**Enclosed robot cell for assembling LED lamps**

**Who needs it**
- Lamp makers whose batches are too small for a line and too large for benches.
- Each cell is built to order for one customer, about 10 a year. Customers change tools and lamp holders, not the machine.

**The work**
- Lamps up to 80 mm across.
- Place parts of up to 1 kg.
- Drive two M3 screws, 56 mm apart, together, to 1 N m.
- Lay heat-conducting paste anywhere on an area of 350 x 130 mm.
- Placing, screwing and pasting go on at the same time.
- Some parts and screws go in at up to 30° from the vertical.
- A lamp keeps its place within ±0.3 mm while it is worked on.
- Paste comes in 1 litre lots, changed without tools.
- Robot tools fit ISO 9409-1-31.5-4-M5.

**The place**
- At most 3.0 m long, 1.65 m deep and 2.5 m high over everything, and 1,200 kg.
- Arrives complete, is rolled into place and levelled there.
- Supply: 415 V three-phase, 3 kW, and air at 6 bar.
- Indoor hall, 5 to 35 °C.
- The aisle in front is 900 mm wide; 600 mm must stay free while the guard is open.

**The people**
- Lamps are handed in and out at the ends, standing, 900 to 1,200 mm above the floor, without opening a door.
- Reaching in must stop the robots in time (ISO 13855, ISO 13857).
- For tool changes the front opens at least 600 mm wide and 800 mm high.
- A person leaning on the guard with 100 N must not dislodge it.
- A failed robot joint is replaced on site within 4 hours, from our own spares.

**The maker**
- A small machine builder with machining, sheet metal, welding, printing and assembly; outside suppliers for castings, forgings, mouldings, extrusions, coatings, circuit boards and automation parts.

## Design

**1. What the brief comes down to**

Three cases size the cell: an arm at full stretch with its tool, a hand reaching in at an end, and a finished machine standing on an uneven floor. I allow 5 kg for tool and part together.

**2. Lamps travel on a loop**

A dial with two work stations 725 mm apart would be at least 725 + 118 = 843 mm deep. Two belt runs 170 mm apart take 324 mm over their transfer walls and leave the rest of the depth to robots and paste, so I take those. A shuttle at each end carries pallets across and is also the hand-over place.

Pallets are acetal, 200 x 118 x 42 mm, with a 90 mm nest. They run between HDPE strips 120 mm apart. At each station a gate stops the pallet, then a 6 mm pin enters a 6.1 mm hole and presses it against the far strip. The drum motor gives 6 N m / 0.035 m = 171 N of pull.

**3. Two arms of six axes**

One arm with a tool changer cannot place and screw at once. A portal would need two more axes at each tool for the 30° tilt. Two arms stand behind the loop, with links of 400 and 360 mm. The farthest task is fetching screws at the front: there the wrist's first axis stands about 680 mm from the shoulder axis, within the 760 mm of the links. The arms can reach each other, so their programs must be interlocked.

**4. One joint cartridge in three sizes**

For repair from our own spares, all twelve joints share one pattern: frameless motor, hollow shaft, strain wave reducer with its own crossed roller bearing, brake, two encoders and a drive board.

- **J2**, full stretch, with estimated link masses: (7 x 0.2 + 2.5 x 0.6 + 2.4 x 0.82 + 5 x 0.87) x 9.81 = 90 N m. Size 25 gives 1.27 N m x 120 x 0.7, listed as 105 N m. At full speed 400 W gives only 89 N m, so full stretch is for slower moves. J1 has the same cartridge; its axis is vertical, so it carries no weight torque.
- **J3**: (2.5 x 0.2 + 2.4 x 0.42 + 5 x 0.47) x 9.81 = 38 N m against 52 N m.
- **J4 to J6**: the 3.2 kg driver head, at its worst tilt, asks 3.2 x 9.81 x 0.26 + 1.2 x 9.81 x 0.11 = 9.5 N m of J4's 14 N m. While screws are driven, both slides push back on J4 with 2 x 55 N on a 0.22 m lever, 24 N m less the head's weight: over the rated 14, but within the peak of 28 for the second or so that it lasts.
- **Brakes** hold 1.5 x 120 = 180, 0.8 x 100 = 80 and 0.3 x 100 = 30 N m.

A hub on each reducer enters the next link's socket and is held by radial M4 screws. At 180 N m on a 57 mm radius, each of six bears 526 N.

**5. Links as hollow castings**

Each link joins two joints and carries cable inside. Milling that from solid would mean long reaches into closed corners. At 20 to 40 a year, sand casting in A356 on one core suits, with only openings, seats and holes machined. Caps are nylon, printed by powder.

**6. Tools**

Arm A has a 32 mm suction cup: 0.6 bar on 804 mm² pulls 48 N, five times the weight of 1 kg. Arm B has two 1.2 N m screwdrivers 56 mm apart, each on a 30 mm air slide, so both screws go home together.

**7. Paste has its own gantry**

Valves on an arm would take that arm from its work. Ball-screw axes of 400 and 100 mm move two needles, and one of 200 mm moves the 440 x 150 mm table under them, at the rear. The table is loaded by hand through a rear door, which stops the cell; whether that suits the buyer is still to be asked. A ram empties the paste pot. A ring with two thumb screws holds the pot down while the follower is drawn out.

**8. A thick deck on a welded frame**

Everything above is bolted to a 12 mm steel deck. The arms' M10 screws hold in it over 10 mm, one diameter; a 6 mm deck would give 0.6 and need inserts. At the 180 N m that J2's brake can hold, each screw bears 180 / (2 x 0.16) = 563 N. Bearers flank arm B, and a bearer and the middle cross tube flank arm A. The deck weighs 2.5 x 1.4 x 0.012 x 7,850 = 330 kg, a third of the cell; I accept that for a stiff footing.

The frame is 40 x 40 x 3 mm tube on six levelling casters of 500 kg. If the floor leaves the cell on three of them, one at the middle of a side can bear half of it, about 490 kg, and somewhat more at the rear, where gantry and paste station stand. That uses up its rating, so rolling over uneven floors is missed. It takes casters of 750 kg, 1.5 times the load, which the model doesn't have: their height and stem have to be worked out together with the frame's floors and backplate, as the deck keeps its height. Until they are fitted and tested over uneven floors, the cell is rolled only on an even one and then set down on all six.

**9. A guard that opens without using the aisle**

Hinged front doors 810 mm wide would leave 90 mm of the aisle. Framed sliding doors in 40 mm profile would need twice the sill's depth. Two frameless 10 mm polycarbonate doors pass each other in a 30 mm track on the 40 mm sill. At most half of the front is open at a time. The fixed panes are 6 mm, in gaskets that take up 0.065 x 1.335 x 30 = 2.6 mm of growth.

**10. Hands come in through light**

Below the middle rail, the front half of each end is open, behind a light curtain. The curtain is 570 mm high in a 603 mm opening, so the slots above and below are 16.5 mm. The arms' safe zones end 392 mm inside the beam: at 2,000 mm/s a hand needs 0.196 s to get there. ISO 13857 asks 120 mm behind slots of that size: met. Every hand-over halts the cell until someone presses start; that is the price of an end without a door. Shuttles push with at most 120 N.

**11. Supplies and cables**

A backplate carries breakers, PLC, safety controller and servo drives. Stop buttons open two contactors and dump the air; the vacuum branches off ahead of the dump valve, so a stop drops no part. One 5 mm cable runs from board to board through the hollow joints. Tool hoses run outside the arms. The gantry's chain bends at 33 mm, so its Z servo has leads of 5 and 6 mm. Under the deck, cables are tied to shelves.

**Making, at ten cells a year**
- Frame: sawn tube and folded floors and panels, welded and powder-coated as one.
- Deck, cheeks and plates: laser-cut, drilled, tapped.
- Steel doors, backplate, station box: laser-cut and folded from 2 mm sheet.
- Guard: sawn slot profile, routed polycarbonate.
- Arm links: sand cast, milled at their seats, painted.
- Joint housings, shafts and hubs: turned; shafts ground on their seats.
- Clamps and pallets: milled.
- Bought: reducers, motors, brakes, bearings, ball-screw modules, cylinders, drum motors, screwdrivers, valves, electrics.

**Assembly and service**
1. Weld and coat the frame; fit casters, backplate, controllers and air bay.
2. Screw down the deck, which also steadies the backplate's top.
3. Set conveyor, screw presenters, gantry, paste station and screwdriver controllers.
4. Build each joint, lay the link's cable, screw the joint into its link, and join the links from the base out. Fit the tools.
5. Erect the guard, then hang shelves, doors and cables.
6. To change a joint: take off its cap, unplug the board, draw the cable out of the hollow shaft, undo the radial screws, part the links, draw off the output encoder's ring, take off the hub and the seal, and swap the cartridge.

**Check against the brief**
- Size: met, about 2,690 x 1,456 x 2,230 mm over buttons, knobs and lamps.
- Mass: met, estimated 975 kg. Rolling: met on an even floor; over uneven ones missed, for want of stronger casters. Levelling: met, by a levelling foot in each caster.
- Lamp size: met, 90 mm nest. Parts of 1 kg: met for parts that come in on pallets; there is no separate feeder.
- Screws: met, 1.2 N m, both together.
- Paste area: met, one needle covers 400 mm along a table 150 mm deep.
- Work at the same time: met while the doors are shut and the light curtains clear; loading the paste table and each hand-over stop the cell.
- 30° tilt: met with this head. With 1.5 kg more at the bits, J4 needs an estimated 14.9 N m when tilted, over its rated 14, so only for short moves.
- ±0.3 mm: to be tested. Pin clearances let the pallet move about ±0.1 mm; each customer's lamp needs an insert that centres it in the nest.
- Paste lot: met, 1.25 litres inside the pot, two thumb screws.
- Tool face: met, 31.5 mm bolt circle, 40 mm spigot, 20 mm recess.
- Supply: outputs add up to 2 x 720 + 324 + 600 + 300 = 2,664 W; with losses, to be tested against 3 kW. If they pass the 336 W that are left, the arms' 15 A fuses must be set lower. Air at 6 bar: met.
- Temperature: met for the panes; cabinet cooling to be tested, once the units' losses are worked out against the one filter fan.
- Aisle: met, about 870 mm free with the guard open; the cabinet doors below swing into it during service. Front opening: met, 720 x 968 mm.
- Hand-over height: met, nest top at 1,036 mm.
- Stopping in time: to be tested; light curtain, safety controller and arms together have 0.19 s. Missed at the gantry door: the paste table comes within 11 mm of it, and it has only a switch. It needs a guard lock like the front doors', which isn't in the model yet. The station door, about 150 mm from the paste pot, has only a switch too: whether the ram stops in time is to be tested.
- Leaning: met for sliding doors: on half its width, one bows 100 x 990³ / (48 x 2,350 x 34,600) = 25 mm, which draws its edges in by 1.6 mm of the 10 mm in the track. Met for panes held on four sides: the largest in a wall bows 15 mm at most, 1 mm of 7.5 mm in the slot; the lower end panes, free at their foot, and the hinged rear doors to be tested.
- Joint change in 4 hours: to be tested.

design.py (build123d, millimetres) builds the pieces and their assembly, and ends with product, the parts list, where each made piece names the folder of its shop programs. Its other words: bodies: what moves as one, the first standing still; joins: how the copies of a body hold; joints: a tree, each at 0 in the pose drawn; couples: gears, screws, belts and cables; cables: drawn only; order: each copy with the way it comes from, and how far; show: about six seconds of the product at work; yearly: how many are made in a year; spec: the ratings, loads, sizes and flows of such a product; drives: what moves each axis; tools: tool points with their payload. Part 1 of 5:

FILE: design.py
"""LED lamp assembly cell: cabinet, guard, pallet conveyor, two six-axis arms, gantry and paste station."""

import functools
import math
from bisect import bisect
from collections import defaultdict, namedtuple
from contextlib import contextmanager
from itertools import accumulate

from build123d import *


# ---------------------------------------------------------------- sizes: cell
LENGTH, DEPTH, HEIGHT = 2500, 1400, 1950
CLEARANCE, FRAME_TOP, DECK_THICK = 85, 860, 12
DECK = FRAME_TOP + DECK_THICK

# ---------------------------------------------------------------- sizes: cabinet
TUBE, TUBE_WALL, TUBE_CORNER = 40, 3, 4
EDGE_X, EDGE_Y = (LENGTH - TUBE) / 2, (DEPTH - TUBE) / 2
SILL, LINTEL = CLEARANCE + TUBE, FRAME_TOP - TUBE
SPAN_X, SPAN_Y, OPENING = EDGE_X - TUBE, DEPTH - 2 * TUBE, LINTEL - SILL
MULLION_X, END_MULLION_Y = EDGE_X / 2, 40
BEARERS_X = (-440, 440, 780)
FOOT_PLATE, FOOT_THICK, CASTER_D = 80, 15, 92
SHEET, DOOR_GAP, DOOR_LIP = 2, 2, 20
HINGE_Z, HINGE_WIDE, HINGE_HIGH, HINGE_THICK, HINGE_PIN, HINGE_HOLES = (215, 710), 62, 50, 6, 7, (21, 28)
DOOR_SWING = {"front door 2": 174, "front door 3": 174, "front door 4": 174, "rear door 1": 178, "rear door 2": 174}  # where a door meets its neighbour before 180 degrees
LOCK_Z, LOCK_IN, LOCK_THREAD, CAM_DEEP = 785, 78, 22, TUBE + 1
DOOR_STOP, CATCH = (16, 12, 40), (46, 14, 12)
VENT, VENT_HOLE, VENT_AT = 136, 116, (155, 663)
BAY_DEEP, ACRYLIC = 110, 6
Pan = namedtuple("Pan", "wide high thick flanges")  # flanges: their heights at -x, +x, -y, +y
DOOR_HIGH, LIPS = OPENING - 2 * DOOR_GAP, (DOOR_LIP,) * 4
DOOR = Pan(MULLION_X - TUBE - 2 * DOOR_GAP, DOOR_HIGH, SHEET, LIPS)
VENT_DOOR = REAR_DOOR = Pan(SPAN_X / 2 - 1.5 * DOOR_GAP, DOOR_HIGH, SHEET, LIPS)
END_DOOR = Pan(EDGE_Y + END_MULLION_Y - TUBE - 2 * DOOR_GAP, DOOR_HIGH, SHEET, LIPS)
WIDE_PANEL = Pan(EDGE_Y + END_MULLION_Y - TUBE, OPENING, SHEET, LIPS)
NARROW_PANEL = WIDE_PANEL._replace(wide=WIDE_PANEL.wide - 2 * END_MULLION_Y)
BAY_LINER = Pan(MULLION_X - TUBE, OPENING, SHEET, (BAY_DEEP - 20,) * 4)
LEFT_FLOOR = RIGHT_FLOOR = Pan(SPAN_X, SPAN_Y, SHEET, (25,) * 4)
BACKPLATE, BACKPLATE_AT = Pan(700, 660, SHEET, (25, 25, 50, 25)), (-830, -300)
CONTROLLER, CONTROLLER_Y = (260, 400, 200), 130
ISOLATOR, ISOLATOR_AT, ISOLATOR_SCREWS = (60, 70, 64), (-440, 700), 48

# ---------------------------------------------------------------- sizes: guard
BAR, SLOT, LIP, SLOT_WIDE, SLOT_DEEP, SLOT_FLOOR, BAR_CORE = 40, 8.2, 4.3, 20, 11.5, 13.6, 6.8
FRONT_POSTS, REAR_POSTS, ROOF_BARS = (-830, 830), (-1050, -340, 240, 830), (-810, 0, 810)
FRONT_SILL_SCREWS, REAR_SILL_SCREWS = (-700, 0, 700), (-900, -480, 1030)
MID_RAIL_Z, GUARD_SILL, GUARD_LINTEL = 1495, DECK + BAR, HEIGHT - BAR
GUARD_OPENING, END_POST = GUARD_LINTEL - GUARD_SILL, MID_RAIL_Z - BAR / 2 - DECK
PANE, GASKET_IN, GASKET_BACK, GUSSET, GUSSET_WIDE, GUSSET_THICK, GUSSET_HOLE = 6, 11.3, 3.8, 38, 28, 5, 24
# The front doors are clear and frameless, and slide past each other in a double track
SLIDER, SLIDER_LAP, SLIDER_APART, SLIDER_TRAVEL, TRACK_WIDE, TRACK_HIGH, TRACK_FLOOR = 10, 20, 13, 720, 30, 15, 3
GUARD_LOCK, ARMATURE, KNOB_IN, KEY_SWITCH_X = (BAR, 80, 40), (24, 60, 45), 50, 890
GUARD_HINGE_Z, GUARD_LOCK_Z, GUARD_LOCK_IN = (1015, 1415, 1815), 1418, 35
ROOF_LIGHT, ROOF_LIGHT_HOLE, LAMP_Z, LAMP_HIGH, LAMP_WAY = 140, 120, (1875, 1762), 355, -600
LAMP_NECK, LENS_Z, LAMP_SCREWS = LAMP_HIGH - 138, LAMP_HIGH - 82, (-24, -48)
END_CURTAIN, CURTAIN, SWITCH_Z = 570, (24, 16), GUARD_LINTEL - 110
STOP_BOX_Z, STOP_CONDUIT, PIPE_CLIP_Z, BUTTON_HOLE, BUTTON_STEM, START_PITCH = 1285, 34, 1055, 22.3, 34, 42

# ---------------------------------------------------------------- sizes: conveyor and presenters
LANES_Y, DRUM_X, DRUM_Z, DRUM_D, BELT_THICK, BELT_WIDE = (-395, -225), 793, 950, 70, 2, 104
BED_WIDE, BED_HIGH, BED_WALL, BED_CORNER, BED_LONG, CHEEK = 120, 60, 5, 6, 1500, 10
BELT_TOP, STRIP_Z, STRIP_HIGH, STRIP_LONG = DRUM_Z + DRUM_D / 2 + BELT_THICK, 994, 16, 1660
CHEEK_X, LEG_X, LEG_WIDE, TRANSFER_X, SHUTTLE_X = (690, 826), -520, 56, (836, 1180), 1000
RAIL_HIGH, RAIL_SCREWS, STRIP_SCREWS, BRACKET, BRACKET_PITCH = 25, range(-600, 601, 300), range(-720, 721, 160), 42, 52
TRANSFER_HOLES, TRANSFER_HOLE_Z = ((48, 22), (118, 7), (236, 7)), 88
AXLE, AXLE_FLATS, TAKE_UP, PALLET_ASIDE, LOCATOR_STROKE = 16, 12, 8, 0.9, 12
TRANSFER_Y, TRANSFER_WIDE, LANE_PITCH = sum(LANES_Y) / 2, 324, LANES_Y[1] - LANES_Y[0]
SHUTTLE_DRUM_D, SHUTTLE_DRUMS, SHUTTLE_CYLINDER = 50, 270, 36
SHUTTLE_PAN, SHUTTLE_WAY = Pan(324, BED_WIDE + 6, 3, (0, 0, 82, 82)), (-120, 36)
SHUTTLE_BED, SHUTTLE_BED_SCREWS = 140, (-50, 50)
PALLET, NEST, NEST_STEPS, STATIONS_X, LOCATOR_Z = (200, 118, 42), (104, 49), ((90, 8), (60, 20)), (-385, 340), 1002
GATE_PIN, GATE_STROKE, GATE_DEEP, END_GATE_X, SENSOR, SENSOR_AT = 8, 20, 44, 660, (28, 18, 6.5), (90, 974)
GATES_X = (*(x + (PALLET[0] + GATE_PIN) / 2 + 0.5 for x in STATIONS_X), END_GATE_X)
PRESENTER, PRESENTER_CROWN, PRESENTER_NOSE, PRESENTER_GAP, PRESENTER_AT = (125, 135, 140), 20, (42, 88), 62, (350, -568)
STAND, STAND_HIGH, SPACER = (500, 156, 8), 40, (10, 20)

# ---------------------------------------------------------------- sizes: gantry
GANTRY_X, GANTRY_Y, PLATFORM_Z, PLATFORM_THICK, WALL = (-1040, -325), (300, 655), 1448, 12, 10
SHROUD_TOP, WINDOW_TOP, COLUMN, COLUMNS_AT = 1830, 1700, (60, 120, 4), ((-990, 560), (-375, 560))
COLUMN_CORNER, COLUMN_PLATE, TIE_D, TIE_Z, BEAM_Y, BEAM_Z, BEAM_HIGH = 6, (80, 180, 12), 16, 1090, 340, 1705, 130
MODULE_WIDE, MODULE_AXIS, MODULE_HIGH, CARRIAGE, MODULE_END, MODULE_NECK, BALL_SCREW, LEAD = 76, 31, 64, 50, 10, 48, 16, 10
TRAVEL_X, TRAVEL_Y, TRAVEL_Z, DRAWN_AT = 400, 200, 100, (360, 170, 80)
SERVO, SERVO_PILOT, SERVO_BOLTS, SERVO_SHAFT, SHAFT_END, SERVO_LONG, BRAKE_LONG = 60, 50, 70, 14, 30, 70, 32
TABLE, TABLE_X, VALVE_PITCH, VALVE_LONG, VALVE_PLATE, NEEDLE = (440, 150, 10), -700, 76, 145, 8, 22
NEEDLE_Y = BEAM_Y + WALL + 2 * MODULE_HIGH + VALVE_PLATE + NEEDLE
CHAIN_TRAY, CHAIN_AT, CHAIN_BEND_X, CHAIN_RADIUS = Pan(440, 78, SHEET, (0, 0, 14, 14)), (-800, BEAM_Y + 27), -845, 33
CHAIN_WIDE, CHAIN_HIGH, CHAIN_PITCH, CHAIN_LINKS, CHAIN_TAB, CHAIN_SCREWS, CHAIN_FIXED_X = 50, 20, 30, 3, 12, 36, -598
CHAIN_Y, CHAIN_LOW = CHAIN_AT[1] + 9.5, BEAM_Z + BEAM_HIGH / 2 + STAND_HIGH + SHEET + CHAIN_HIGH / 2
CHAIN_TOP, CHAIN_BRACKET = CHAIN_LOW + 2 * CHAIN_RADIUS, Pan(50, 140, SHEET, (0, 0, 0, 68))

# ---------------------------------------------------------------- sizes: paste station and driver controllers
STATION_AT, STATION_PLATE, STATION_TOP, STATION_COLUMN = (1020, 470), (346, 336, 12), 1237, 30
STATION_BOX = Pan(STATION_PLATE[0] + 2 * SHEET, 388, SHEET, (296, 296, 0, 0))
STATION_LID, STATION_PANEL = Pan(STATION_PLATE[0] - 0.4, 335, SHEET, (20,) * 4), Pan(STATION_PLATE[0] - 0.4, 354, SHEET, (62, 62, 0, 0))
POT_D, POT_HIGH, RAM_STROKE, BUTTONS_Z, BUTTONS_X = 95, 215, 220, 1308, (1138, 1072, 1020, 968, 916)
POT_Y, POT_FOOT, POT_RING, PASTE_WAY = 25, (105, 4), (145, 12), (60, -110)
RAM_BOSS, RAM_SCREWS, RAM_SHOULDER, RAM_THREAD = (40, 28), 46.5, 37, (16, 32)  # ISO 15552, bore 50: M8 screws, rod end M16x1.5
DRIVER_STAND, DRIVER_STAND_AT = Pan(354, 348, SHEET, (25, 25, 60, 0)), (588, 560)

# ---------------------------------------------------------------- sizes: tools
DRIVER_PITCH, DRIVER_D, DRIVER_AHEAD, DRIVER_STROKE, HEAD_PLATE = 56, 40, 112, 30, 10
CLAMP_WIDE, CLAMP_HIGH, CLAMP_SCREWS, CLAMP_Z, SLIDE_X, SLIDE_THICK = 55, 76, (47, 52), -77, 50, 26
SLIDE_PLATE, WINGS, WING_HOLES = (100, 48), 188, (160, 24, 12)
SUCTION_HIGH = 30

# ---------------------------------------------------------------- sizes: cable ways
WAY, WAY_BORE, UNDER_DECK, CLIP_BORE, CLIP_HIGH = 32, 26, 794, 20, 17
PLUG_BOX, PLUG_BOX_AT, PLUG_BOX_WAY = (70, 130, 215), (-25, 265), 70  # behind each arm, and outside the sweep of its shoulder
# Cable shelves under the deck: three rows of two along the cell, and a bridge across them
SHELF, SHELVES_Y, HANGER, HANGERS_X, BRIDGE_X, BRIDGE_WIDE = Pan(1120, 100, SHEET, (0, 0, 14, 14)), (-565, -85, 430), 75, (-1060, -410, 260, 1030), -130, 200
WAYS = {"left guard": (-830, -625), "right guard": (830, -625), "gantry door": (-915, 632), "station door": (822, 545), "left transfer": (-900, TRANSFER_Y),
        "right transfer": (900, TRANSFER_Y), "locator 1": (STATIONS_X[0], -470), "locator 2": (STATIONS_X[1], -470), "drivers": (560, 632),
        "station air": (902, 232), "station signals": (862, 232), "vacuum": (490, 632), "left end": (-1180, -30), "right end": (1180, -30),
        "gate 1": (GATES_X[0], -480), "gate 2": (490, -480), "gate 3": (END_GATE_X, -480), "gate 4": (-END_GATE_X, -140)}
START_WAY, AIR_WAY, STATION_WAYS = (600, UNDER_DECK), (995, 175), ((STATION_AT[0], 1270), (BUTTONS_X[0], BUTTONS_Z))

# ---------------------------------------------------------------- sizes: arms
# Base x and y; J1 from the front, J2 from upright, forearm and tool from level and front.
ARM_A, ARM_B = (-253, 70, -4, -2, -33, 0), (610, 190, -14, 35, 9, 6)
UPPER_ARM, FOREARM, LINK_GAP = 400, 360, 1
SEAT_PLATE, SEAT_THICK = 190, 15
BASE_D, BASE_FOOT, BASE_HIGH, BASE_BOLTS, BASE_CABLE_WAY, SOCKET_LONG = 158, 12, 62, 142, 40, 45
SHOULDER_DROP, SHOULDER_SOCKET, SHOULDER_LONG = 80, 78, 146
J2_MOUTH, J2_LONG, J3_MOUTH, J3_LONG, FOREARM_SOCKET = 62, 118, 76, 126, 64
WRIST_DROP, WRIST_SOCKET, WRIST_LONG = 58, 53, 100
CROWN, CAP_SEAT, CAP_SCREW_IN, CAP_TURN, STATUS_RING_BORE = 3, 12, 6, 15, 60
# Sections of the two long links: x along the link, its two sides, half its height, and its fullness.
UPPER_ARM_ROWS = [(0, -49, 49, 56, 2.8), (70, -48, 48, 53, 2.8), (170, -44, 44, 46, 2.6), (290, -42, 42, 43, 2.5), (350, -43, 43, 45, 2.6), (UPPER_ARM, -43, 43, 46, 2.6)]
FOREARM_ROWS = [(-60, -46, 54, 58, 2.4), (15, -46, 54, 58, 2.4), (100, -42, 47, 51, 2.4), (200, -37, 38, 42, 2.4), (300, -33, 33, 35, 2.4), (FOREARM, -32, 32, 34, 2.4)]
FOREARM_DOME = 60
# Tool flange to ISO 9409-1-31.5-4-M5.
FLANGE_HIGH, FLANGE_SPIGOT, FLANGE_RECESS, FLANGE_BOLTS = 26, 40, 20, 31.5

# The joint cartridge in three sizes, along z from the barrel's mouth
Motor = namedtuple("Motor", "name shaft bore sleeve bearing wide brake brake_long board posts groove clip")
HEAVY = Motor("large", 20, 14, 12, 32, 7, 52, 14, 70, 61, 19, 1.2)  # bearings 6804, circlips DIN 471 20 x 1.2
LIGHT = Motor("small", 15, 10, 8, 24, 5, 36, 12, 52, 44, 14.3, 1)  # bearings 6802, circlips DIN 471 15 x 1
Joint = namedtuple("Joint", "size barrel wall reducer bolts thread count can stator stack air_gap output output_bolts seal rear ratio rated peak speed brake dowel")
# The gears are of the high-torque series: they bear 140, 64 and 14 N m on average, and 217, 107 and 36 N m in starts and stops.
# Rated torque is the motor's (1.27, 0.8 and 0.2 N m, up to its rated power) times the ratio at 70%; peak torque is the drive's current limit.
# The brakes put 180, 80 and 30 N m through the gears.
SIZE_25 = Joint(25, 124, 5, 110, 100, 4, 6, 90, 82, 34, 50, 74, 60, 85, HEAVY, 120, 105, 167, 180, "large", "large")
SIZE_20 = Joint(20, 104, 5, 90, 81, 4, 6, 72, 66, 26, 40, 58, 46, 70, HEAVY, 100, 52, 82, 180, "medium", "large")
SIZE_14 = Joint(14, 78, 4.5, 68, 61, 3, 4, 53, 48, 20, 29, 42, 33, 52, LIGHT, 100, 14, 28, 225, "small", "small")
SEAT, SEAT_LEDGE, CAN_FLANGE, REDUCER_FLANGE, REDUCER_REAR, SEAL, SEAL_STEP = 22, 10, 4, 8, 26, 5, 1.5
SPIGOT, HUB_FLOOR, HUB_PILOT, BRAKE_FLANGE, BRAKE_PILOT, BOARD_THICK = 12, 8, 2, 3, 2, 1.6
WAVE_WIDE, CUP_FLOOR, CLIP_PLAY, CODE_RING, CODE_GAP, BUS_CABLE = 8, 16, 0.1, 2.2, 3.8, 5
# Dowels as diameter and length: through the reducer's flange into the casting, from the output into the hub, and from a socket into the hub's notch
FLANGE_DOWEL, HUB_DOWEL, CLOCK_PIN, CLOCK_DEEP, NOTCH_DEEP = {"large": (4, 18), "small": (3, 18)}, {"large": (5, 12), "small": (3, 12)}, (4, 8), 5, 7.4
POST_ANGLES, LINK_PLUG, SHAFT_PLUG, BRAKE_PLUG, LEAD_WAY, MOTOR_PLUG, OUTPUT_HEAD, LEAD_NOTCH = (60, 180, 300), 94, 340, 130, 156, 240, 45, 6
FIT, SLIDE_FIT, BEARING_PRESS, LEAD_IN, FLAT = 0.04, 0.1, 0.01, 0.5, 0.4

# ---------------------------------------------------------------- standard threads and screws
R_1_8 = 9.73  # pipe thread R1/8
PITCH = {3: 0.5, 4: 0.7, 5: 0.8, 6: 1, 8: 1.25, 10: 1.5, 12: 1.75, 16: 1.5, R_1_8: 0.907}
TAP_DRILL = {3: 2.5, 4: 3.3, 5: 4.2, 6: 5, 8: 6.8, 10: 8.5, 12: 10.2, 16: 14.5, R_1_8: 8.8}
RIVET_NUT = {4: (6, 10), 5: (7, 12), 6: (9, 14)}  # hole and length
CLEARANCE_HOLE = {3: 3.4, 4: 4.5, 5: 5.5, 6: 6.6, 8: 9, 10: 11, 12: 13.5}
CAP_HEAD = {3: 5.5, 4: 7, 5: 8.5, 6: 10, 8: 13, 10: 16}
KEY = {3: 2.5, 4: 3, 5: 4, 6: 5, 8: 6, 10: 8}
DRILL_POINT = 0.3

# ---------------------------------------------------------------- features
CUT = Mode.SUBTRACT
EAST, WEST, BACK, FRONT, UP, DOWN = (1, 0, 0), (-1, 0, 0), (0, 1, 0), (0, -1, 0), (0, 0, 1), (0, 0, -1)


def block(x0, x1, y0, y1, z0, z1, mode=Mode.ADD, radius=0, about=Axis.Z):
    """A block between its six faces, with the edges along one axis rounded."""
    solid = Solid.make_box(x1 - x0, y1 - y0, z1 - z0, Plane((x0, y0, z0)))
    add(solid.fillet(radius, solid.edges().filter_by(about)) if radius else solid, mode=mode)


def rod(d, length, at=(0, 0, 0), along=UP, mode=Mode.ADD):
    add(Solid.make_cylinder(d / 2, length, Plane(at, z_dir=along)), mode=mode)


def outline(points, plane=Plane.XY):
    """A closed sketch through corners (u, v), or (u, v, radius) where the corner is rounded."""
    face = Face(Wire.make_polygon([p[:2] for p in points]))
    for u, v, radius in (p for p in points if len(p) == 3):
        face = face.fillet_2d(radius, [face.vertices().sort_by_distance((u, v, 0))[0]])
    return plane * face


def lathe(points, mode=Mode.ADD, at=Plane.XY):
    """Revolves a half section of (diameter, z) corners about the plane's normal."""
    half = outline([(p[0] / 2, *p[1:]) for p in points], Plane(at.origin, at.x_dir, -at.y_dir))
    revolve(half, Axis(at.origin, at.z_dir), mode=mode)


def ring(bore, outside, z0, z1):
    with BuildPart() as part:
        lathe([(bore, z0), (outside, z0), (outside, z1), (bore, z1)])
    return part.part


def polar(d, degrees, z=0):
    return Vector(d / 2 * math.cos(math.radians(degrees)), d / 2 * math.sin(math.radians(degrees)), z)


def circle_of(d, count, z=0, start=0):
    return [polar(d, start + k * 360 / count, z) for k in range(count)]


def corners(dx, dy, z=0, x=0, y=0):
    return [Vector(x + a * dx / 2, y + b * dy / 2, z) for a, b in ((-1, -1), (1, -1), (1, 1), (-1, 1))]


def facing(at, z_dir, x_dir=None):
    return Plane(origin=at, x_dir=x_dir, z_dir=z_dir).location


def slab(wide, deep, z0, z1, mode=Mode.ADD, radius=0, x=0, y=0):
    block(x - wide / 2, x + wide / 2, y - deep / 2, y + deep / 2, z0, z1, mode, radius)


def plate(wide, deep, thick, radius=0):
    with BuildPart() as part:
        slab(wide, deep, 0, thick, radius=radius)
    return part.part


def pan(p):
    """Sheet whose floor lies on z = 0, with square flanges up; the inside radius is one thickness."""
    t, ends = p.thick, (-p.wide / 2, p.wide / 2, -p.high / 2, p.high / 2)
    x0, x1, y0, y1 = (end - math.copysign(2 * t, end) * bool(high) for end, high in zip(ends, p.flanges))
    starts = (((x0, y0, 0), WEST, y1 - y0), ((x1, y1, 0), EAST, y1 - y0), ((x1, y0, 0), FRONT, x1 - x0), ((x0, y1, 0), BACK, x1 - x0))
    with BuildPart() as part:
        block(x0, x1, y0, y1, 0, t)
        for high, (at, out, long) in zip(p.flanges, starts):
            if high:
                side = Plane(origin=at, x_dir=out, z_dir=Vector(out).cross(Vector(UP)))
                extrude(outline([(-1, 0), (2 * t, 0, 2 * t), (2 * t, high), (t, high), (t, t, t), (-1, t)], side), long, dir=side.z_dir)
    return part.part


def barbs(wide, z, long=8):
    """Two snap barbs on a body of that width, which catch behind a panel whose back is at z."""
    for side in (1, -1):
        extrude(outline([(side * (wide / 2 - 1.5), z), (side * (wide / 2 + 0.7), z), (side * (wide / 2 - 0.1), z + 4), (side * (wide / 2 - 1.5), z + 4)], Plane.XZ), long / 2, both=True)


def stud(d, start, end, pitch=None, male=True):
    return [{"male": male, "d": d, "pitch": pitch or PITCH[d], "from": list(start), "to": list(end)}]


# ---------------------------------------------------------------- pieces and their holes
# A hole enters at "at" and is d across to "depth"; tapped holes have "tap" and "thread" (its length).
Bore = namedtuple("Bore", "at along d depth tap thread sink ream", defaults=(0, 0, 0, False))
PIECES, BORES = {}, defaultdict(list)


def bore_solid(hole):
    r, top = hole.d / 2, (hole.tap or hole.d) / 2
    points = [(0, -1.2), (hole.sink / 2 + 1.2, -1.2), (top, hole.sink / 2 - top)] if hole.sink else [(0, 0), (top, 0)]
    points += [(top, hole.thread), (r, hole.thread)] if hole.tap else []
    points += [(r, hole.depth), (0, hole.depth + DRILL_POINT * hole.d)]
    return Solid.revolve(outline(points, Plane.XZ), 360, Axis.Z).moved(facing(hole.at, hole.along))


def piece(**facts):
    """Lists a piece under its function's name. Its last feature is the set of holes that its fasteners ask for."""
    def listed(blank):
        name = blank.__name__.removeprefix("make_").replace("_", " ").capitalize()
        PIECES[name] = facts if "bought" in facts else {"folder": blank.__name__.removeprefix("make_"), **facts}

        @functools.cache
        @functools.wraps(blank)
        def drilled():
            with BuildPart() as part:
                add(blank())
                if BORES[name]:
                    add([bore_solid(hole) for hole in BORES[name]], mode=CUT)
            return part.part
        drilled.blank, drilled.name = functools.cache(blank), name
        return drilled
    return listed


def cap_screw(d, length):
    with BuildPart() as part:
        lathe([(0, -length), (0.8 * d, -length), (d, 0.1 * d - length), (d, 0), (CAP_HEAD[d], 0), (CAP_HEAD[d], 0.9 * d), (CAP_HEAD[d] - 0.2 * d, d), (0, d)])
        with BuildSketch(Plane.XY.offset(d)):
            RegularPolygon(KEY[d] / 2, 6, major_radius=False)
        extrude(amount=-0.55 * d, mode=CUT)
    return part.part


def button_screw(d, length):
    with BuildPart() as part:
        head = 1.9 * d if d < 6 else 1.75 * d
        lathe([(0, -length), (0.8 * d, -length), (d, 0.1 * d - length), (d, 0), (head, 0), (head, 0.1 * d), (0.75 * head, 0.38 * d), (0.42 * head, 0.55 * d), (0, 0.55 * d)])
        with BuildSketch(Plane.XY.offset(0.55 * d)):
            RegularPolygon(0.31 * d, 6, major_radius=False)
        extrude(amount=-0.35 * d, mode=CUT)
    return part.part


def sunk_screw(d, length):
    with BuildPart() as part:
        lathe([(0, -length), (0.8 * d, -length), (d, 0.1 * d - length), (d, -0.62 * d), (2.24 * d, 0), (0, 0)])
        with BuildSketch():
            RegularPolygon(0.31 * d, 6, major_radius=False)
        extrude(amount=-0.4 * d, mode=CUT)
    return part.part


# ---------------------------------------------------------------- layout: copies, bodies, joints and order
PLACES, WHERE, BODY_OF = defaultdict(list), {}, {}
JOINS, JOINTS, COUPLES, DRIVES, CABLES, TOOLS, FLOWS = [], [], [], [], [], [], []
FRAMES, ORDER = [(Location(), "frame")], [[]]


def point(at):
    return [round(v, 3) for v in (FRAMES[-1][0] * Location(Vector(at))).position]


def heading(way):
    return [round(v, 6) for v in (FRAMES[-1][0] * Location(Vector(way).normalized())).position - FRAMES[-1][0].position]


@contextmanager
def local(place=(0, 0, 0), body=None):
    """What follows is placed from here, and belongs to this body."""
    FRAMES.append((FRAMES[-1][0] * (place if isinstance(place, Location) else Location(Vector(place))), body or FRAMES[-1][1]))
    yield
    FRAMES.pop()


@contextmanager
def group(name, way, travel):
    """What follows is built aside, then brought in as one."""
    ORDER.append([])
    yield
    steps = ORDER.pop()
    ORDER[-1].append({"group": name, "steps": steps})
    step(["@" + name], way, travel)


def step(names, way, travel):
    ORDER[-1].append({"put": list(names), "from": heading(way), "travel": travel})


def detour(move, **more):
    """The last step's way in has one more straight move, further out."""
    last = ORDER[-1].pop()
    ORDER[-1].append({"put": last["put"], "path": [[v * last["travel"] for v in last["from"]], list(move)], **more})


def put(name, place=(0, 0, 0), way=UP, travel=60, body=None):
    """Places a copy and gives its name; way None leaves its step to the caller."""
    with local(place, body):
        PLACES[name].append(FRAMES[-1][0])
        copy = f"{name}-{len(PLACES[name])}"
        WHERE[copy], BODY_OF[copy] = FRAMES[-1]
    if way:
        step([copy], way, travel)
    return copy


def unit(parts, place=(0, 0, 0), way=UP, travel=60):
    """The parts of one bought unit, each (piece, body), put in one step."""
    copies = [put(name, place, None, body=body) for name, body in parts]
    step(copies, way, travel)
    return copies


def join(how, first, *others):
    JOINS.extend([first, other, how] for other in others)


def hole(copy, at, along, d, depth, **kind):
    """Gives the copy's piece a hole, unless another copy has asked for it already."""
    inside = WHERE[copy].inverse() * FRAMES[-1][0]
    start = (inside * Location(Vector(at))).position
    way = ((inside * Location(Vector(at) + Vector(along))).position - start).normalized()
    holes = BORES[copy.rpartition("-")[0]]
    ends = (start, start + way * depth)[:1 if kind.get("tap") or kind.get("sink") else 2]
    if not any((end - Vector(h.at)).length < 0.05 and h.d == d for h in holes for end in ends):
        holes.append(Bore(tuple(round(v, 3) for v in start), tuple(round(v, 6) for v in way), d, round(depth, 2), **kind))


def tapped(copy, at, along, d, thread):
    hole(copy, at, along, TAP_DRILL[d], thread + 2 * PITCH[d], tap=d, thread=round(thread, 2))


def screws(kind, d, length, spots, way, through, into, gap=0, wall=0, body=None, travel=0):
    """Screws whose heads lie at the spots and face that way; on moving parts they are set with thread locker. through: (copy, thickness) from the head on.
    into: the tapped copy, after a gap; wall: its thickness, if the thread runs right through."""
    down, copies = -Vector(way).normalized(), []
    for spot in map(Vector, spots):
        grip = 0
        for copy, thick in through:
            hole(copy, spot + down * grip, down, CLEARANCE_HOLE[d], thick, sink=2.24 * d if kind == "Sunk" and not grip else 0)
            grip += thick
        if into:
            tapped(into, spot + down * (grip + gap), down, d, (wall or length - grip - gap) + 2 * PITCH[d])
        copies.append(put(f"{kind} screw m{d}x{length}", facing(spot, way), None, body=body or BODY_OF[into or through[0][0]]))
    step(copies, way, travel or length + 2)
    return copies


def bolts(kind, length, spots, way, through):
    """M5 screws that pass right through, each with a nut behind."""
    screws(kind, 5, length, spots, way, through, None)
    back, grip = -Vector(way), sum(thick for _, thick in through)
    step([put("Nut m5", facing(Vector(spot) + back * grip, back), None) for spot in spots], back, 10)


def step_of(copy):
    return next(k for k, done in enumerate(ORDER[-1]) if f"'{copy}'" in repr(done))


def rivet_nuts(wall, thick, d, seats, way):
    """Sets rivet nuts flush in a thin wall whose face looks that way."""
    nuts = [put(f"Rivet nut m{d}", facing(seat, way), None) for seat in seats]
    for seat in seats:
        hole(wall, seat, -Vector(way), RIVET_NUT[d][0], thick)
    step(nuts, way, RIVET_NUT[d][1] + 2)
    join("crimp", wall, *nuts)


def tube_screws(kind, d, length, spots, way, held, thick, tube_copy, wall):
    """Screws a copy to a hollow section, whose rivet nuts are set before that copy comes."""
    rivet_nuts(tube_copy, wall, d, [Vector(spot) - Vector(way) * thick for spot in spots], way)
    ORDER[-1].insert(step_of(held), ORDER[-1].pop())
    screws(kind, d, length, spots, way, [(held, thick)], None)


def slot_screws(kind, d, length, spots, way, held, thick, slot, travel=0):
    """Screws a copy to a profile's slot, which runs that way; the hammer nuts are dropped in and turned first."""
    at = step_of(held)
    for spot in spots:
        seat = Vector(spot) - Vector(way) * (thick + LIP)
        nut = put(f"Hammer nut m{d}", facing(seat, way, slot), None, body=BODY_OF[held])
        ORDER[-1].insert(at, {"put": [nut], "from": heading(way), "travel": 12, "turn": {"at": point(seat), "axis": heading(way), "angle": 90}})
    screws(kind, d, length, spots, way, [(held, thick)], None, travel=travel)


def joint(name, kind, on, at, axis, span=None, moves=None, **more):
    JOINTS.append({"name": name, "type": kind, "on": on, "moves": moves or name, "at": point(at), "axis": heading(axis), **({"range": list(span)} if span else {}), **more})


def drive(name, by, rated, peak, speed, **more):
    DRIVES.append({"joint": name, "by": list(by), "rated": rated, "peak": peak, "speed": speed, **more})


def via(*spots, body=None):
    return [(body or FRAMES[-1][1], Vector(point(spot))) for spot in spots]


def lane(middle, wide, d, *ends):
    """The next lane of a shelf that clears the screws on its middle line, and leaves room for the bends to each end."""
    lanes = [middle + side * off for off in range(12, wide // 2, 6) for side in (1, -1)]
    first = len(CABLES) % len(lanes)
    free = [at for at in (*ends, *lanes[first:], *lanes[:first]) if 7 + d / 2 <= abs(at - middle) <= wide / 2 + d]
    return max(free, key=lambda at: min(6 * d, *(abs(at - end) or 6 * d for end in ends)))


def over_shelves(a, b, d):
    """The corners that take a cable from one place under the deck to another, along the shelves that it is tied to."""
    if a.Z != UNDER_DECK or b.Z != UNDER_DECK or (b - a).length < 3 * SHELF.high:
        return []
    start, end = (min(SHELVES_Y, key=lambda y: abs(y - at.Y)) for at in (a, b))
    if start == end:
        y = lane(start, SHELF.high, d, a.Y, b.Y)
        turns = [(a.X, y), (b.X, y)]
    else:
        x, y0, y1 = lane(BRIDGE_X, BRIDGE_WIDE, d, a.X, b.X), lane(start, SHELF.high, d, a.Y), lane(end, SHELF.high, d, b.Y)
        turns = [(a.X, y0), (x, y0), (x, y1), (b.X, y1)]
    return [("frame", Vector(*at, UNDER_DECK)) for at in dict.fromkeys(turns) if at not in ((a.X, a.Y), (b.X, b.Y))]


def cable(d, route, finish="black rubber", radius=None):
    """A cable along straight runs, rounded at each corner of its route."""
    route = route[:1] + [at for a, b in zip(route, route[1:]) for at in (*over_shelves(a[1], b[1], d), b)]
    runs = [b[1] - a[1] for a, b in zip(route, route[1:])]
    through = [(route[0][0], route[0][1], runs[0])]
    for k, (body, corner) in enumerate(route[1:-1]):
        before, after = runs[k], runs[k + 1]
        room = min(before.length * (0.5 if k else 1), after.length * (0.5 if k < len(runs) - 2 else 1))
        cut = min((radius or 4 * d) * math.tan(math.radians(before.get_angle(after)) / 2), room)
        through += [(body, corner - before.normalized() * cut, before), (body, corner + after.normalized() * cut, after)]
    through.append((route[-1][0], route[-1][1], runs[-1]))
    apart = through[:1] + [b for a, b in zip(through, through[1:]) if (b[1] - a[1]).length > 0.5]
    CABLES.append({"d": d, "finish": finish, "through": [[body, [round(v, 2) for v in at], [round(v, 4) for v in way.normalized()]] for body, at, way in apart]})


# ---------------------------------------------------------------- lofted links
def section(x, y0, y1, high, n):
    """The oval across x: y0 to y1 wide, and that high to each side of the parting. n: 2 an ellipse, 3 full, 6 nearly square."""
    y, half, edges = (y0 + y1) / 2, (y1 - y0) / 2, []
    for top in (high, -high):
        turns = [k * math.pi / 400 for k in range(401)]
        rise = [abs(math.sin(t)) ** (2 / n) if 0 < k < 400 else 0 for k, t in enumerate(turns)]
        fine = [Vector(x, y + half * math.copysign(abs(math.cos(t)) ** (2 / n), math.cos(t)), top * r) for t, r in zip(turns, rise)]
        run = [0, *accumulate((b - a).length for a, b in zip(fine, fine[1:]))]
        spots = [(bisect(run, s := run[-1] * k / 12) - 1, s) for k in range(1, 12)]
        points = [fine[0], *(fine[i] + (fine[i + 1] - fine[i]) * ((s - run[i]) / (run[i + 1] - run[i])) for i, s in spots), fine[-1]]
        ways = [Vector(0, 0, way * top).normalized() * (run[-1] / 12) for way in (1, -1)]
        edges.append(Edge.make_spline(points, ways, parameters=list(range(13)), scale=False))
    return Wire(edges)


def domed(row, depth):
    """Rows that close the end at this row with a dome of that depth."""
    x, y0, y1, high, n = row
    y = (y0 + y1) / 2
    return [(x + depth * (1 - math.sqrt(1 - f * f)), y + (y0 - y) * f, y + (y1 - y) * f, high * f, n) for f in (0.12, 0.2, 0.3, 0.4, 0.5, 0.6, 0.7, 0.8, 0.87, 0.93, 0.97, 0.99, 1)]


def even(rows):
    """Rows at even steps, on curves that pass through the given ones and never overshoot them."""
    steps = [math.hypot(b[0] - a[0], max(abs(v - u) for u, v in zip(a[1:4], b[1:4]))) for a, b in zip(rows, rows[1:])]
    rates = [[(v - u) / h for u, v in zip(a, b)] for a, b, h in zip(rows, rows[1:], steps)]
    slopes = [rates[0], *([2 * p * q / (p + q) if p * q > 0 else 0 for p, q in zip(a, b)] for a, b in zip(rates, rates[1:])), rates[-1]]
    out, count = [], round(sum(steps) / 15)
    for i in range(count):
        s, k = i * sum(steps) / (count - 1), 0
        while k < len(steps) - 1 and s > steps[k]:
            s, k = s - steps[k], k + 1
        t, h = s / steps[k], steps[k]
        out.append([(1 + 2 * t) * (1 - t) ** 2 * a + t * (1 - t) ** 2 * h * p + t * t * (3 - 2 * t) * b + t * t * (t - 1) * h * q
                    for a, b, p, q in zip(rows[k], rows[k + 1], slopes[k], slopes[k + 1])])
    return out


def body(rows, dome, wall=0):
    """A smooth solid along x through rows (x, y0, y1, high, n), its first end domed so deep. With a wall: the room inside it."""
    near = [(rows[max(k - 1, 0)], rows[min(k + 1, len(rows) - 1)]) for k in range(len(rows))]
    rows = [(r[0], *(r[i] + inward * wall * math.hypot(1, (b[i] - a[i]) / (b[0] - a[0])) for i, inward in ((1, 1), (2, -1), (3, -1))), r[4]) for r, (a, b) in zip(rows, near)]
    if dome:
        rows = domed((rows[0][0] + wall, *rows[0][1:]), dome - wall) + rows[1:]
    return Solid.make_loft([section(*row) for row in even(rows)])


# ---------------------------------------------------------------- arm: castings
WHITE = "#f1f1ec paint"
CASTING = dict(material="aluminium A356", finish=WHITE)
# A barrel's mouth, or a socket's, is the origin of its plane; the plane's normal points out of it.
Barrel = namedtuple("Barrel", "joint mouth long")
SHOULDER_BARREL = Barrel(SIZE_25, Plane((0, SHOULDER_DROP, 0), WEST, BACK), SHOULDER_LONG)
SHOULDER_PORT = Barrel(SIZE_25, Plane((-SHOULDER_SOCKET, 0, 0), BACK, WEST), SHOULDER_SOCKET)
J2_BARREL = Barrel(SIZE_25, Plane((0, J2_MOUTH, 0), EAST, BACK), J2_LONG)
J3_BARREL = Barrel(SIZE_20, Plane((UPPER_ARM, J3_MOUTH, 0), WEST, BACK), J3_LONG)
FOREARM_PORT = Barrel(SIZE_20, Plane((0, -FOREARM_SOCKET, 0), EAST, FRONT), FOREARM_SOCKET - 6)
J4_BARREL = Barrel(SIZE_14, Plane((FOREARM, -WRIST_DROP, 0), WEST, FRONT), WRIST_LONG)
WRIST_BARREL = Barrel(SIZE_14, Plane((0, WRIST_DROP, 0), WEST, BACK), WRIST_LONG)
WRIST_PORT = Barrel(SIZE_14, Plane((-WRIST_SOCKET, 0, 0), BACK, WEST), WRIST_SOCKET)
Casting = namedtuple("Casting", "barrels ports rows dome crown blend")
SHOULDER = Casting([SHOULDER_BARREL], [SHOULDER_PORT], None, 0, CROWN, 8)
UPPER = Casting([J2_BARREL, J3_BARREL], [], UPPER_ARM_ROWS, 0, 0, 6)
FORE = Casting([J4_BARREL], [FOREARM_PORT], FOREARM_ROWS, FOREARM_DOME, 0, 6)
WRIST = Casting([WRIST_BARREL], [WRIST_PORT], None, 0, CROWN, 5)


def chamber(j):
    return j.barrel - 2 * j.wall


def spigot(j):
    return j.barrel - 10


def mouth_of(d, z, inward, stock):
    return [(d, z)] if stock else [(d + 2 * LEAD_IN, z), (d, z + inward * LEAD_IN)]


def barrel_bores(barrel, stock=0):
    """Seal seat, reducer seat, ledge, chamber and cap seat as (diameter, z), less the stock for machining."""
    j, long = barrel.joint, barrel.long
    seat, ledge, cap = j.reducer - 2 * stock, j.can + 1 - 2 * stock, chamber(j) + 1 - 2 * stock
    back = [(chamber(j), CAP_SEAT - long + 2), (cap, CAP_SEAT - long + 2 * (not stock))]
    front = [(seat, 0)] if stock else [*mouth_of(seat + SEAL_STEP, 0, -1, 0), (seat + SEAL_STEP, -SEAL), (seat, -SEAL)]
    return [*front, (seat, stock - SEAT, 2) if stock else (seat, -SEAT), (ledge, stock - SEAT), (ledge, -SEAT - SEAT_LEDGE + stock / 2), (chamber(j), -SEAT - SEAT_LEDGE - 3, 2),
            *back, *mouth_of(cap, -long, 1, stock)[::-1]]


def port_bores(port, stock=0):
    seat = spigot(port.joint) - 2 * stock
    way = spigot(port.joint) - 6
    return [*mouth_of(seat, 0, -1, stock), (seat, stock - SPIGOT), (way, stock - SPIGOT), (way, -port.long)]


@functools.cache
def skin(name):
    """The outside of a link: its barrels and sockets, and the loft between them, blended where they meet."""
    barrels, ports, rows, dome, crown, blend = CASTINGS[name]
    with BuildPart() as part:
        for b in barrels:
            with BuildSketch(Plane(b.mouth.origin, b.mouth.x_dir, -b.mouth.y_dir)):
                with BuildLine():
                    r = b.joint.barrel / 2
                    Polyline((r, 0), (0, 0), (0, -b.long), (r, -b.long))
                    ThreePointArc((r, -b.long), (r + crown, -b.long / 2), (r, 0)) if crown else Line((r, -b.long), (r, 0))
                make_face()
            revolve(axis=Axis(b.mouth.origin, b.mouth.z_dir))
        if rows:
            add(body(rows, dome))
        for p in ports:
            add(Solid.make_cylinder(p.joint.barrel / 2, p.long, Plane(p.mouth.origin, p.mouth.x_dir, -p.mouth.z_dir)))
        fillet([e for e in part.edges().filter_by(GeomType.BSPLINE) if abs(e.position_at(0.5).Z) > 20], blend)
    return part.part


@functools.cache
def room(name, stock=0):
    """The hollow of a link, as machined or, with stock, as cored."""
    barrels, ports, rows, dome, *_ = CASTINGS[name]
    with BuildPart() as part:
        if rows:
            add(body(rows, dome, barrels[-1].joint.wall))
        for p in ports:
            lathe([(0, 0), *port_bores(p, stock), (0, -p.long)], at=p.mouth)
        for b in barrels:
            rod(b.joint.barrel - 1, SEAT + SEAT_LEDGE + 3, b.mouth.origin, -b.mouth.z_dir, CUT)
            rod(b.joint.barrel - 1, CAP_SEAT + 3, b.mouth.origin - b.mouth.z_dir * b.long, b.mouth.z_dir, CUT)
            lathe([(0, 0), *barrel_bores(b, stock), (0, -b.long)], at=b.mouth)
    return part.part


CASTINGS = {"shoulder": SHOULDER, "upper arm": UPPER, "forearm": FORE, "wrist": WRIST}


def link(name):
    with BuildPart() as part:
        add(skin(name))
        add(room(name), mode=CUT)
    return part.part


@piece(**CASTING)
def make_shoulder():
    return link("shoulder")


@piece(**CASTING)
def make_upper_arm():
    return link("upper arm")


@piece(**CASTING)
def make_forearm():
    return link("forearm")


@piece(**CASTING)
def make_wrist_housing():
    return link("wrist")


# ---------------------------------------------------------------- arm: base, flange and caps
MACHINED = dict(material="aluminium 6061-T6", finish="aluminium")
PRINTED = dict(material="PA12", finish="#f1f1ec plastic")


@piece(material="mild steel S235", finish="zinc steel")
def make_arm_seat():
    with BuildPart() as part:
        block(-SEAT_PLATE / 2, SEAT_PLATE / 2, -SEAT_PLATE / 2, SEAT_PLATE / 2, 0, SEAT_THICK, radius=10)
        rod(BASE_CABLE_WAY, SEAT_THICK, mode=CUT)
    return part.part


@piece(material="aluminium 6061-T6", finish=WHITE)
def make_arm_base():
    with BuildPart() as part:
        seat, top = spigot(SIZE_25), BASE_HIGH
        lathe([(seat - 6, 0), (BASE_D, 0), (BASE_D, BASE_FOOT - 1), (BASE_D - 2, BASE_FOOT), (SIZE_25.barrel, BASE_FOOT, 2), (SIZE_25.barrel, top),
               (seat + 2 * LEAD_IN, top), (seat, top - LEAD_IN), (seat, top - SPIGOT), (seat - 6, top - SPIGOT)])
    return part.part


@piece(**MACHINED)
def make_tool_flange():
    with BuildPart() as part:
        seat, top = spigot(SIZE_14), FLANGE_HIGH
        lathe([(8, SPIGOT), (seat, SPIGOT), (seat, LEAD_IN), (seat + 2 * LEAD_IN, 0), (SIZE_14.barrel, 0), (SIZE_14.barrel, top - 10), (SIZE_14.barrel - 10, top - 5),
               (FLANGE_SPIGOT, top - 5), (FLANGE_SPIGOT, top - LEAD_IN), (FLANGE_SPIGOT - 2 * LEAD_IN, top), (FLANGE_RECESS, top), (FLANGE_RECESS, top - 6), (8, top - 6)])
    return part.part


def cap(j, high, edge, window=0):
    """A cap on z = 0, with a lip for the barrel's rear bore and two lugs for its screws."""
    lip = chamber(j) + 0.6
    with BuildPart() as part:
        lathe([(window, high), (j.barrel, high, edge), (j.barrel, 0), (lip, 0), (lip, -3), (lip - 4, -3), (lip - 4, high - 2.5, max(edge - 5, 1)), (window, high - 2.5)])
        with BuildPart(mode=Mode.PRIVATE) as lugs:
            lathe([(lip - 14, 1 - CAP_SEAT), (lip, 1 - CAP_SEAT), (lip, 0), (lip - 4, 1), (lip - 14, -1)])
            block(-5, 5, -lip, lip, -CAP_SEAT, 2, Mode.INTERSECT)
        add(lugs.part)
    return part.part


@piece(**PRINTED)
def make_shoulder_cap():
    return cap(SIZE_25, 7, 5)


@piece(**PRINTED)
def make_upper_arm_cap():
    return cap(SIZE_25, 22, 21)


@piece(**PRINTED)
def make_elbow_cap():
    return cap(SIZE_20, 12, 10)


@piece(**PRINTED)
def make_wrist_cap():
    return cap(SIZE_14, 7, 5)


@piece(material="PA12", finish="#e8641e plastic")
def make_status_ring():
    """The light ring on the forearm's end, lit by the LED of the J4 board behind it."""
    return cap(SIZE_14, 6, 3, STATUS_RING_BORE)


@piece(**PRINTED)
def make_ring_cover():
    with BuildPart() as part:
        lathe([(0, 6), (STATUS_RING_BORE - 5, 6), (STATUS_RING_BORE - 5, 3.5), (STATUS_RING_BORE - 0.4, 3.5), (STATUS_RING_BORE - 0.4, 6), (STATUS_RING_BORE + 2, 6),
               (STATUS_RING_BORE + 2, 7), (STATUS_RING_BORE - 14, 9, 30), (0, 9)])
    return part.part


# ---------------------------------------------------------------- arm: joint cartridge
Stack = namedtuple("Stack", "stator wall bearing back brake encoder board output")
STEEL, BLACK = dict(material="steel", finish="steel"), dict(material="plastic", finish="black plastic")


def stack(j):
    """Where each part of the cartridge ends, going back from the barrel's mouth."""
    stator = -REDUCER_REAR - 1 - j.stack
    bearing = stator - 3.5 - j.rear.wide
    brake = bearing - BRAKE_PILOT - j.rear.brake_long
    board = brake - 1 - CODE_RING - CODE_GAP
    return Stack(stator, stator - 2, bearing, bearing - BRAKE_PILOT, brake, board + CODE_GAP, board, board - BOARD_THICK - CODE_GAP - CODE_RING)


def front_bearing(m):
    """Where the bearing in the reducer's output ends."""
    return -SEAL - HUB_PILOT - m.wide


def motor_housing(j):
    """The rear bearing enters from behind, up to a shoulder; the brake's pilot shuts it in."""
    z, m = stack(j), j.rear
    face, flange, seat = CAN_FLANGE - SEAT, j.reducer - SLIDE_FIT, m.bearing - BEARING_PRESS
    with BuildPart() as part:
        lathe([(j.stator + 2 * LEAD_IN, face), (flange, face), (flange, LEAD_IN - SEAT), (flange - 2 * LEAD_IN, -SEAT), (j.can, -SEAT),
               (j.can, z.back + LEAD_IN), (j.can - 2 * LEAD_IN, z.back), (seat + 2 * LEAD_IN, z.back), (seat, z.back + LEAD_IN),
               (seat, z.bearing + m.wide), (m.bearing - 3, z.bearing + m.wide), (m.bearing - 3, z.wall), (j.stator - 3, z.wall),
               (j.stator - 3, z.stator), (j.stator, z.stator), (j.stator, face - LEAD_IN)])
    return part.part


Seats = namedtuple("Seats", "front wave rear flats grooves")


def shaft_seats(j):
    """The rotor shaft's faces as (size, from, to): three ground diameters, the heights of the flats for wave generator and brake disc, and the circlips' grooves."""
    z, m = stack(j), j.rear
    step, groove = WAVE_WIDE - REDUCER_REAR, m.clip + CLIP_PLAY
    return Seats((m.shaft + BEARING_PRESS, step + groove, front_bearing(m) + m.wide - 0.5), (m.shaft + 2 - FIT / 2, -REDUCER_REAR, step), (m.shaft + BEARING_PRESS, z.back - 1, z.bearing + m.wide),
                 [((m.shaft + 2 - FIT) / 2 - FLAT, -REDUCER_REAR, step), ((m.shaft - 1 - FIT) / 2 - FLAT, z.encoder, z.back - 1)],
                 [(m.groove, step, step + groove), (m.groove, z.bearing - groove, z.bearing)])


def rotor_shaft(j, stock=0):
    """As ground or, with stock, as turned before its grooves."""
    z, m, seats = stack(j), j.rear, shaft_seats(j)
    front, wave, rear = (seat[0] + 2 * stock for seat in seats[:3])
    tail, nose, step, collar = m.shaft - 1 - FIT, seats.front[2], seats.wave[2], seats.rear[2]
    with BuildPart() as part:
        lathe([(m.bore, nose), (front - 2 * LEAD_IN, nose), (front, nose - LEAD_IN), (front, step), (wave - LEAD_IN, step), (wave, step - LEAD_IN), (wave, -REDUCER_REAR),
               (m.shaft + 6, -REDUCER_REAR), (m.shaft + 6, -REDUCER_REAR - 3), (m.shaft + 2.5, -REDUCER_REAR - 3), (m.shaft + 2.5, collar), (rear, collar),
               (rear, z.back - 1 + LEAD_IN), (tail, z.back - 1), (tail, z.encoder + LEAD_IN), (tail - 2 * LEAD_IN, z.encoder), (m.bore, z.encoder)])
        if not stock:
            for high, *ends in seats.flats:
                block(high, m.shaft, -m.shaft, m.shaft, *ends, CUT)
            for d, start, end in seats.grooves:
                lathe([(d, start), (d + 2, start), (d + 2, end), (d, end)], CUT)
    return part.part


def clock_notch(j):
    """The way from the hub's axis to the notch that takes the socket's pin."""
    return polar(2, 360 / j.count)


def output_hub(j, notched=True):
    """Its pilot shuts in the front bearing's outer ring, and a notch in its rim clocks the next link."""
    top, seat, floor, m = LINK_GAP + SPIGOT, spigot(j) - SLIDE_FIT, HUB_FLOOR - SEAL, j.rear
    pilot, end = m.bearing - FIT, SLIDE_FIT - SEAL - HUB_PILOT
    with BuildPart() as part:
        lathe([(m.sleeve, end + 0.5), (m.bearing - 4, end + 0.5), (m.bearing - 4, end), (pilot - LEAD_IN, end), (pilot, end + LEAD_IN), (pilot, -SEAL), (j.seal - 2, -SEAL), (j.seal, 1 - SEAL),
               (j.seal, LINK_GAP), (seat, LINK_GAP), (seat, top - LEAD_IN), (seat - 2 * LEAD_IN, top), (j.output + 2, top), (j.output + 2, floor), (m.sleeve, floor)])
        if notched:
            with BuildSketch(Plane(clock_notch(j) * seat / 2 + Vector(0, 0, top), clock_notch(j), UP)):
                SlotCenterToCenter(CLOCK_PIN[1], CLOCK_PIN[0] + FIT)
            extrude(amount=-NOTCH_DEEP, mode=CUT)
    return part.part

def circular_spline(j):
    """The reducer's fixed part: flange, pilot, circular spline and the crossed roller bearing's outer ring."""
    face, boss = CAN_FLANGE - SEAT, j.bolts - CAP_HEAD[j.thread] - 1.5
    with BuildPart() as part:
        lathe([(j.output - 3.8, -REDUCER_REAR), (j.stator - FIT, -REDUCER_REAR), (j.stator - FIT, face), (j.reducer - 0.2, face), (j.reducer - 0.2, face + REDUCER_FLANGE),
               (boss, face + REDUCER_FLANGE), (boss, -SEAL - 0.5), (j.output + 0.1, -SEAL - 0.5), (j.output + 0.1, -CUP_FLOOR - 0.1), (j.output - 3.8, -CUP_FLOOR - 0.1)])
    return part.part


def flexspline(j):
    """The reducer's output: the crossed roller bearing's inner ring with the seat of the shaft's front bearing, and the thin toothed cup."""
    seat, floor = j.rear.bearing, front_bearing(j.rear) - SLIDE_FIT
    with BuildPart() as part:
        lathe([(seat + 2 * LEAD_IN, -SEAL), (j.output, -SEAL), (j.output, -CUP_FLOOR), (j.output - 4, -CUP_FLOOR), (j.output - 4, -REDUCER_REAR), (j.output - 5.6, -REDUCER_REAR),
               (j.output - 5.6, -CUP_FLOOR), (seat - 3, -CUP_FLOOR), (seat - 3, floor), (seat, floor), (seat, -SEAL - LEAD_IN)])
    return part.part


def wave_generator(j):
    """Slides on the shaft, and is driven by its flat."""
    bore, ends = j.rear.shaft + 2, (-REDUCER_REAR, WAVE_WIDE - REDUCER_REAR)
    with BuildPart() as part:
        add(ring(bore, j.output - 5.7, *ends))
        block(bore / 2 - FLAT, bore / 2 + 1, -3.5, 3.5, *ends)
    return part.part


def circlip(m):
    with BuildPart() as part:
        add(ring(m.groove, m.groove + 4.4, 0, m.clip))
        block(-m.shaft, 0, -1.5, 1.5, 0, m.clip, CUT)
    return part.part


def cable_sleeve(j):
    """Turns with the hub, shields the cable from the rotor, and carries the output encoder's ring behind the board."""
    return ring(j.rear.sleeve - 2, j.rear.sleeve - FIT, stack(j).output, HUB_FLOOR - SEAL)


def stator(j):
    z = stack(j)
    with BuildPart() as part:
        top = -REDUCER_REAR - 1
        lathe([(j.air_gap + 1, z.stator), (j.stator - 0.04, z.stator), (j.stator - 0.04, top - 4), (j.stator - 4, top - 4), (j.stator - 4, top, 1.5), (j.air_gap + 4, top, 1.5),
               (j.air_gap + 4, top - 4), (j.air_gap + 1, top - 4)])
    return part.part


def rotor(j):
    return ring(j.rear.shaft + 2.54, j.air_gap, stack(j).stator + 1, -REDUCER_REAR - 3)


def brake_body(m):
    """Coil, springs, armature and cover plate, on a flange at z = 0 with a pilot."""
    with BuildPart() as part:
        eye, end = m.shaft + 6, -m.brake_long
        lathe([(eye, BRAKE_PILOT), (m.bearing - FIT, BRAKE_PILOT), (m.bearing - FIT, 0), (m.board - 1, 0), (m.board - 1, -BRAKE_FLANGE), (m.brake, -BRAKE_FLANGE), (m.brake, end), (eye, end),
               (eye, end + 1.5), (m.brake - 4, end + 1.5), (m.brake - 4, end + 4), (eye, end + 4)])
    return part.part


def brake_disc(m):
    """Floats along the shaft's flat."""
    with BuildPart() as part:
        end = -m.brake_long
        lathe([(m.shaft - 1, -1), (m.shaft + 4, -1), (m.shaft + 4, end + 3.9), (m.brake - 5, end + 3.9), (m.brake - 5, end + 1.6), (m.shaft + 4, end + 1.6), (m.shaft + 4, end - 1),
               (m.shaft - 1, end - 1)])
        block((m.shaft - 1) / 2 - FLAT, m.shaft / 2 + 0.5, -3.5, 3.5, end - 1, -1)
    return part.part


def board_post(m):
    """A hexagon spacer on z = 0, with its M3 stud toward +z."""
    with BuildPart() as part:
        with BuildSketch():
            RegularPolygon(2.75, 6, major_radius=False, rotation=30)
        extrude(amount=BRAKE_FLANGE - m.brake_long - 7)
        rod(3, BRAKE_FLANGE + 5)
    return part.part


def lead_circle(m):
    """The diameter at which the motor's lead passes the housing, the brake's flange and the board's notch."""
    return m.posts - 4


def plug_circle(m):
    return m.board - 11


def driver_board(m):
    with BuildPart() as part:
        with BuildSketch():
            Circle(m.board / 2)
            Circle(m.sleeve / 2 + 1, mode=CUT)
            with Locations(polar(m.board, LEAD_WAY)):
                SlotCenterToCenter(m.board - lead_circle(m), LEAD_NOTCH, LEAD_WAY, mode=CUT)
        extrude(amount=BOARD_THICK)
    return part.part


def code_ring(m, seat):
    """Set with low-strength retaining compound, so that it can be drawn off for service."""
    return ring(seat, m.shaft + 12, 0, CODE_RING)


def encoder_head(m):
    with BuildPart() as part:
        block(-3, 3, m.shaft / 2 + 1, m.shaft / 2 + 5, 0, CODE_GAP - 0.6)
    return part.part


REDUCER_25 = "strain wave reducer size 25, 120:1, high-torque series, hollow, with crossed roller bearing"
MOTOR_25 = "frameless servo motor 48 V 400 W"


@piece(**MACHINED)
def make_motor_housing_25():
    return motor_housing(SIZE_25)


@piece(material="steel C45", finish="steel")
def make_rotor_shaft_25():
    return rotor_shaft(SIZE_25)


@piece(**MACHINED)
def make_output_hub_25():
    return output_hub(SIZE_25)


@piece(bought=REDUCER_25, grams=620, **STEEL)
def make_reducer_25():
    return circular_spline(SIZE_25)


@piece(bought=REDUCER_25, grams=430, **STEEL)
def make_flexspline_25():
    return flexspline(SIZE_25)


@piece(bought=REDUCER_25, grams=150, **STEEL)
def make_wave_generator_25():
    return wave_generator(SIZE_25)


@piece(bought=MOTOR_25, grams=690, material="steel", finish="copper")
def make_stator_25():
    return stator(SIZE_25)


@piece(bought=MOTOR_25, grams=260, **STEEL)
def make_rotor_25():
    return rotor(SIZE_25)


@piece(bought="slim output lip seal, sold with the size 25 gear", material="rubber NBR", finish="black rubber")
def make_lip_seal_25():
    return ring(SIZE_25.seal, SIZE_25.reducer + SEAL_STEP, -SEAL, 0)


@piece(bought="drawn aluminium tube 12x10, cut to length, ends rounded", material="aluminium", finish="aluminium")
def make_cable_sleeve_25():
    return cable_sleeve(SIZE_25)


REDUCER_20 = "strain wave reducer size 20, 100:1, high-torque series, hollow, with crossed roller bearing"
MOTOR_20 = "frameless servo motor 48 V 250 W"


@piece(**MACHINED)
def make_motor_housing_20():
    return motor_housing(SIZE_20)


@piece(material="steel C45", finish="steel")
def make_rotor_shaft_20():
    return rotor_shaft(SIZE_20)


@piece(**MACHINED)
def make_output_hub_20():
    return output_hub(SIZE_20)


@piece(bought=REDUCER_20, grams=410, **STEEL)
def make_reducer_20():
    return circular_spline(SIZE_20)


@piece(bought=REDUCER_20, grams=210, **STEEL)
def make_flexspline_20():
    return flexspline(SIZE_20)


@piece(bought=REDUCER_20, grams=90, **STEEL)
def make_wave_generator_20():
    return wave_generator(SIZE_20)


@piece(bought=MOTOR_20, grams=370, material="steel", finish="copper")
def make_stator_20():
    return stator(SIZE_20)


@piece(bought=MOTOR_20, grams=130, **STEEL)
def make_rotor_20():
    return rotor(SIZE_20)


@piece(bought="slim output lip seal, sold with the size 20 gear", material="rubber NBR", finish="black rubber")
def make_lip_seal_20():
    return ring(SIZE_20.seal, SIZE_20.reducer + SEAL_STEP, -SEAL, 0)


@piece(bought="drawn aluminium tube 12x10, cut to length, ends rounded", material="aluminium", finish="aluminium")
def make_cable_sleeve_20():
    return cable_sleeve(SIZE_20)


REDUCER_14 = "strain wave reducer size 14, 100:1, high-torque series, hollow, with crossed roller bearing"
MOTOR_14 = "frameless servo motor 48 V 80 W"


@piece(**MACHINED)
def make_motor_housing_14():
    return motor_housing(SIZE_14)


@piece(material="steel C45", finish="steel")
def make_rotor_shaft_14():
    return rotor_shaft(SIZE_14)


@piece(**MACHINED)
def make_output_hub_14():
    return output_hub(SIZE_14)
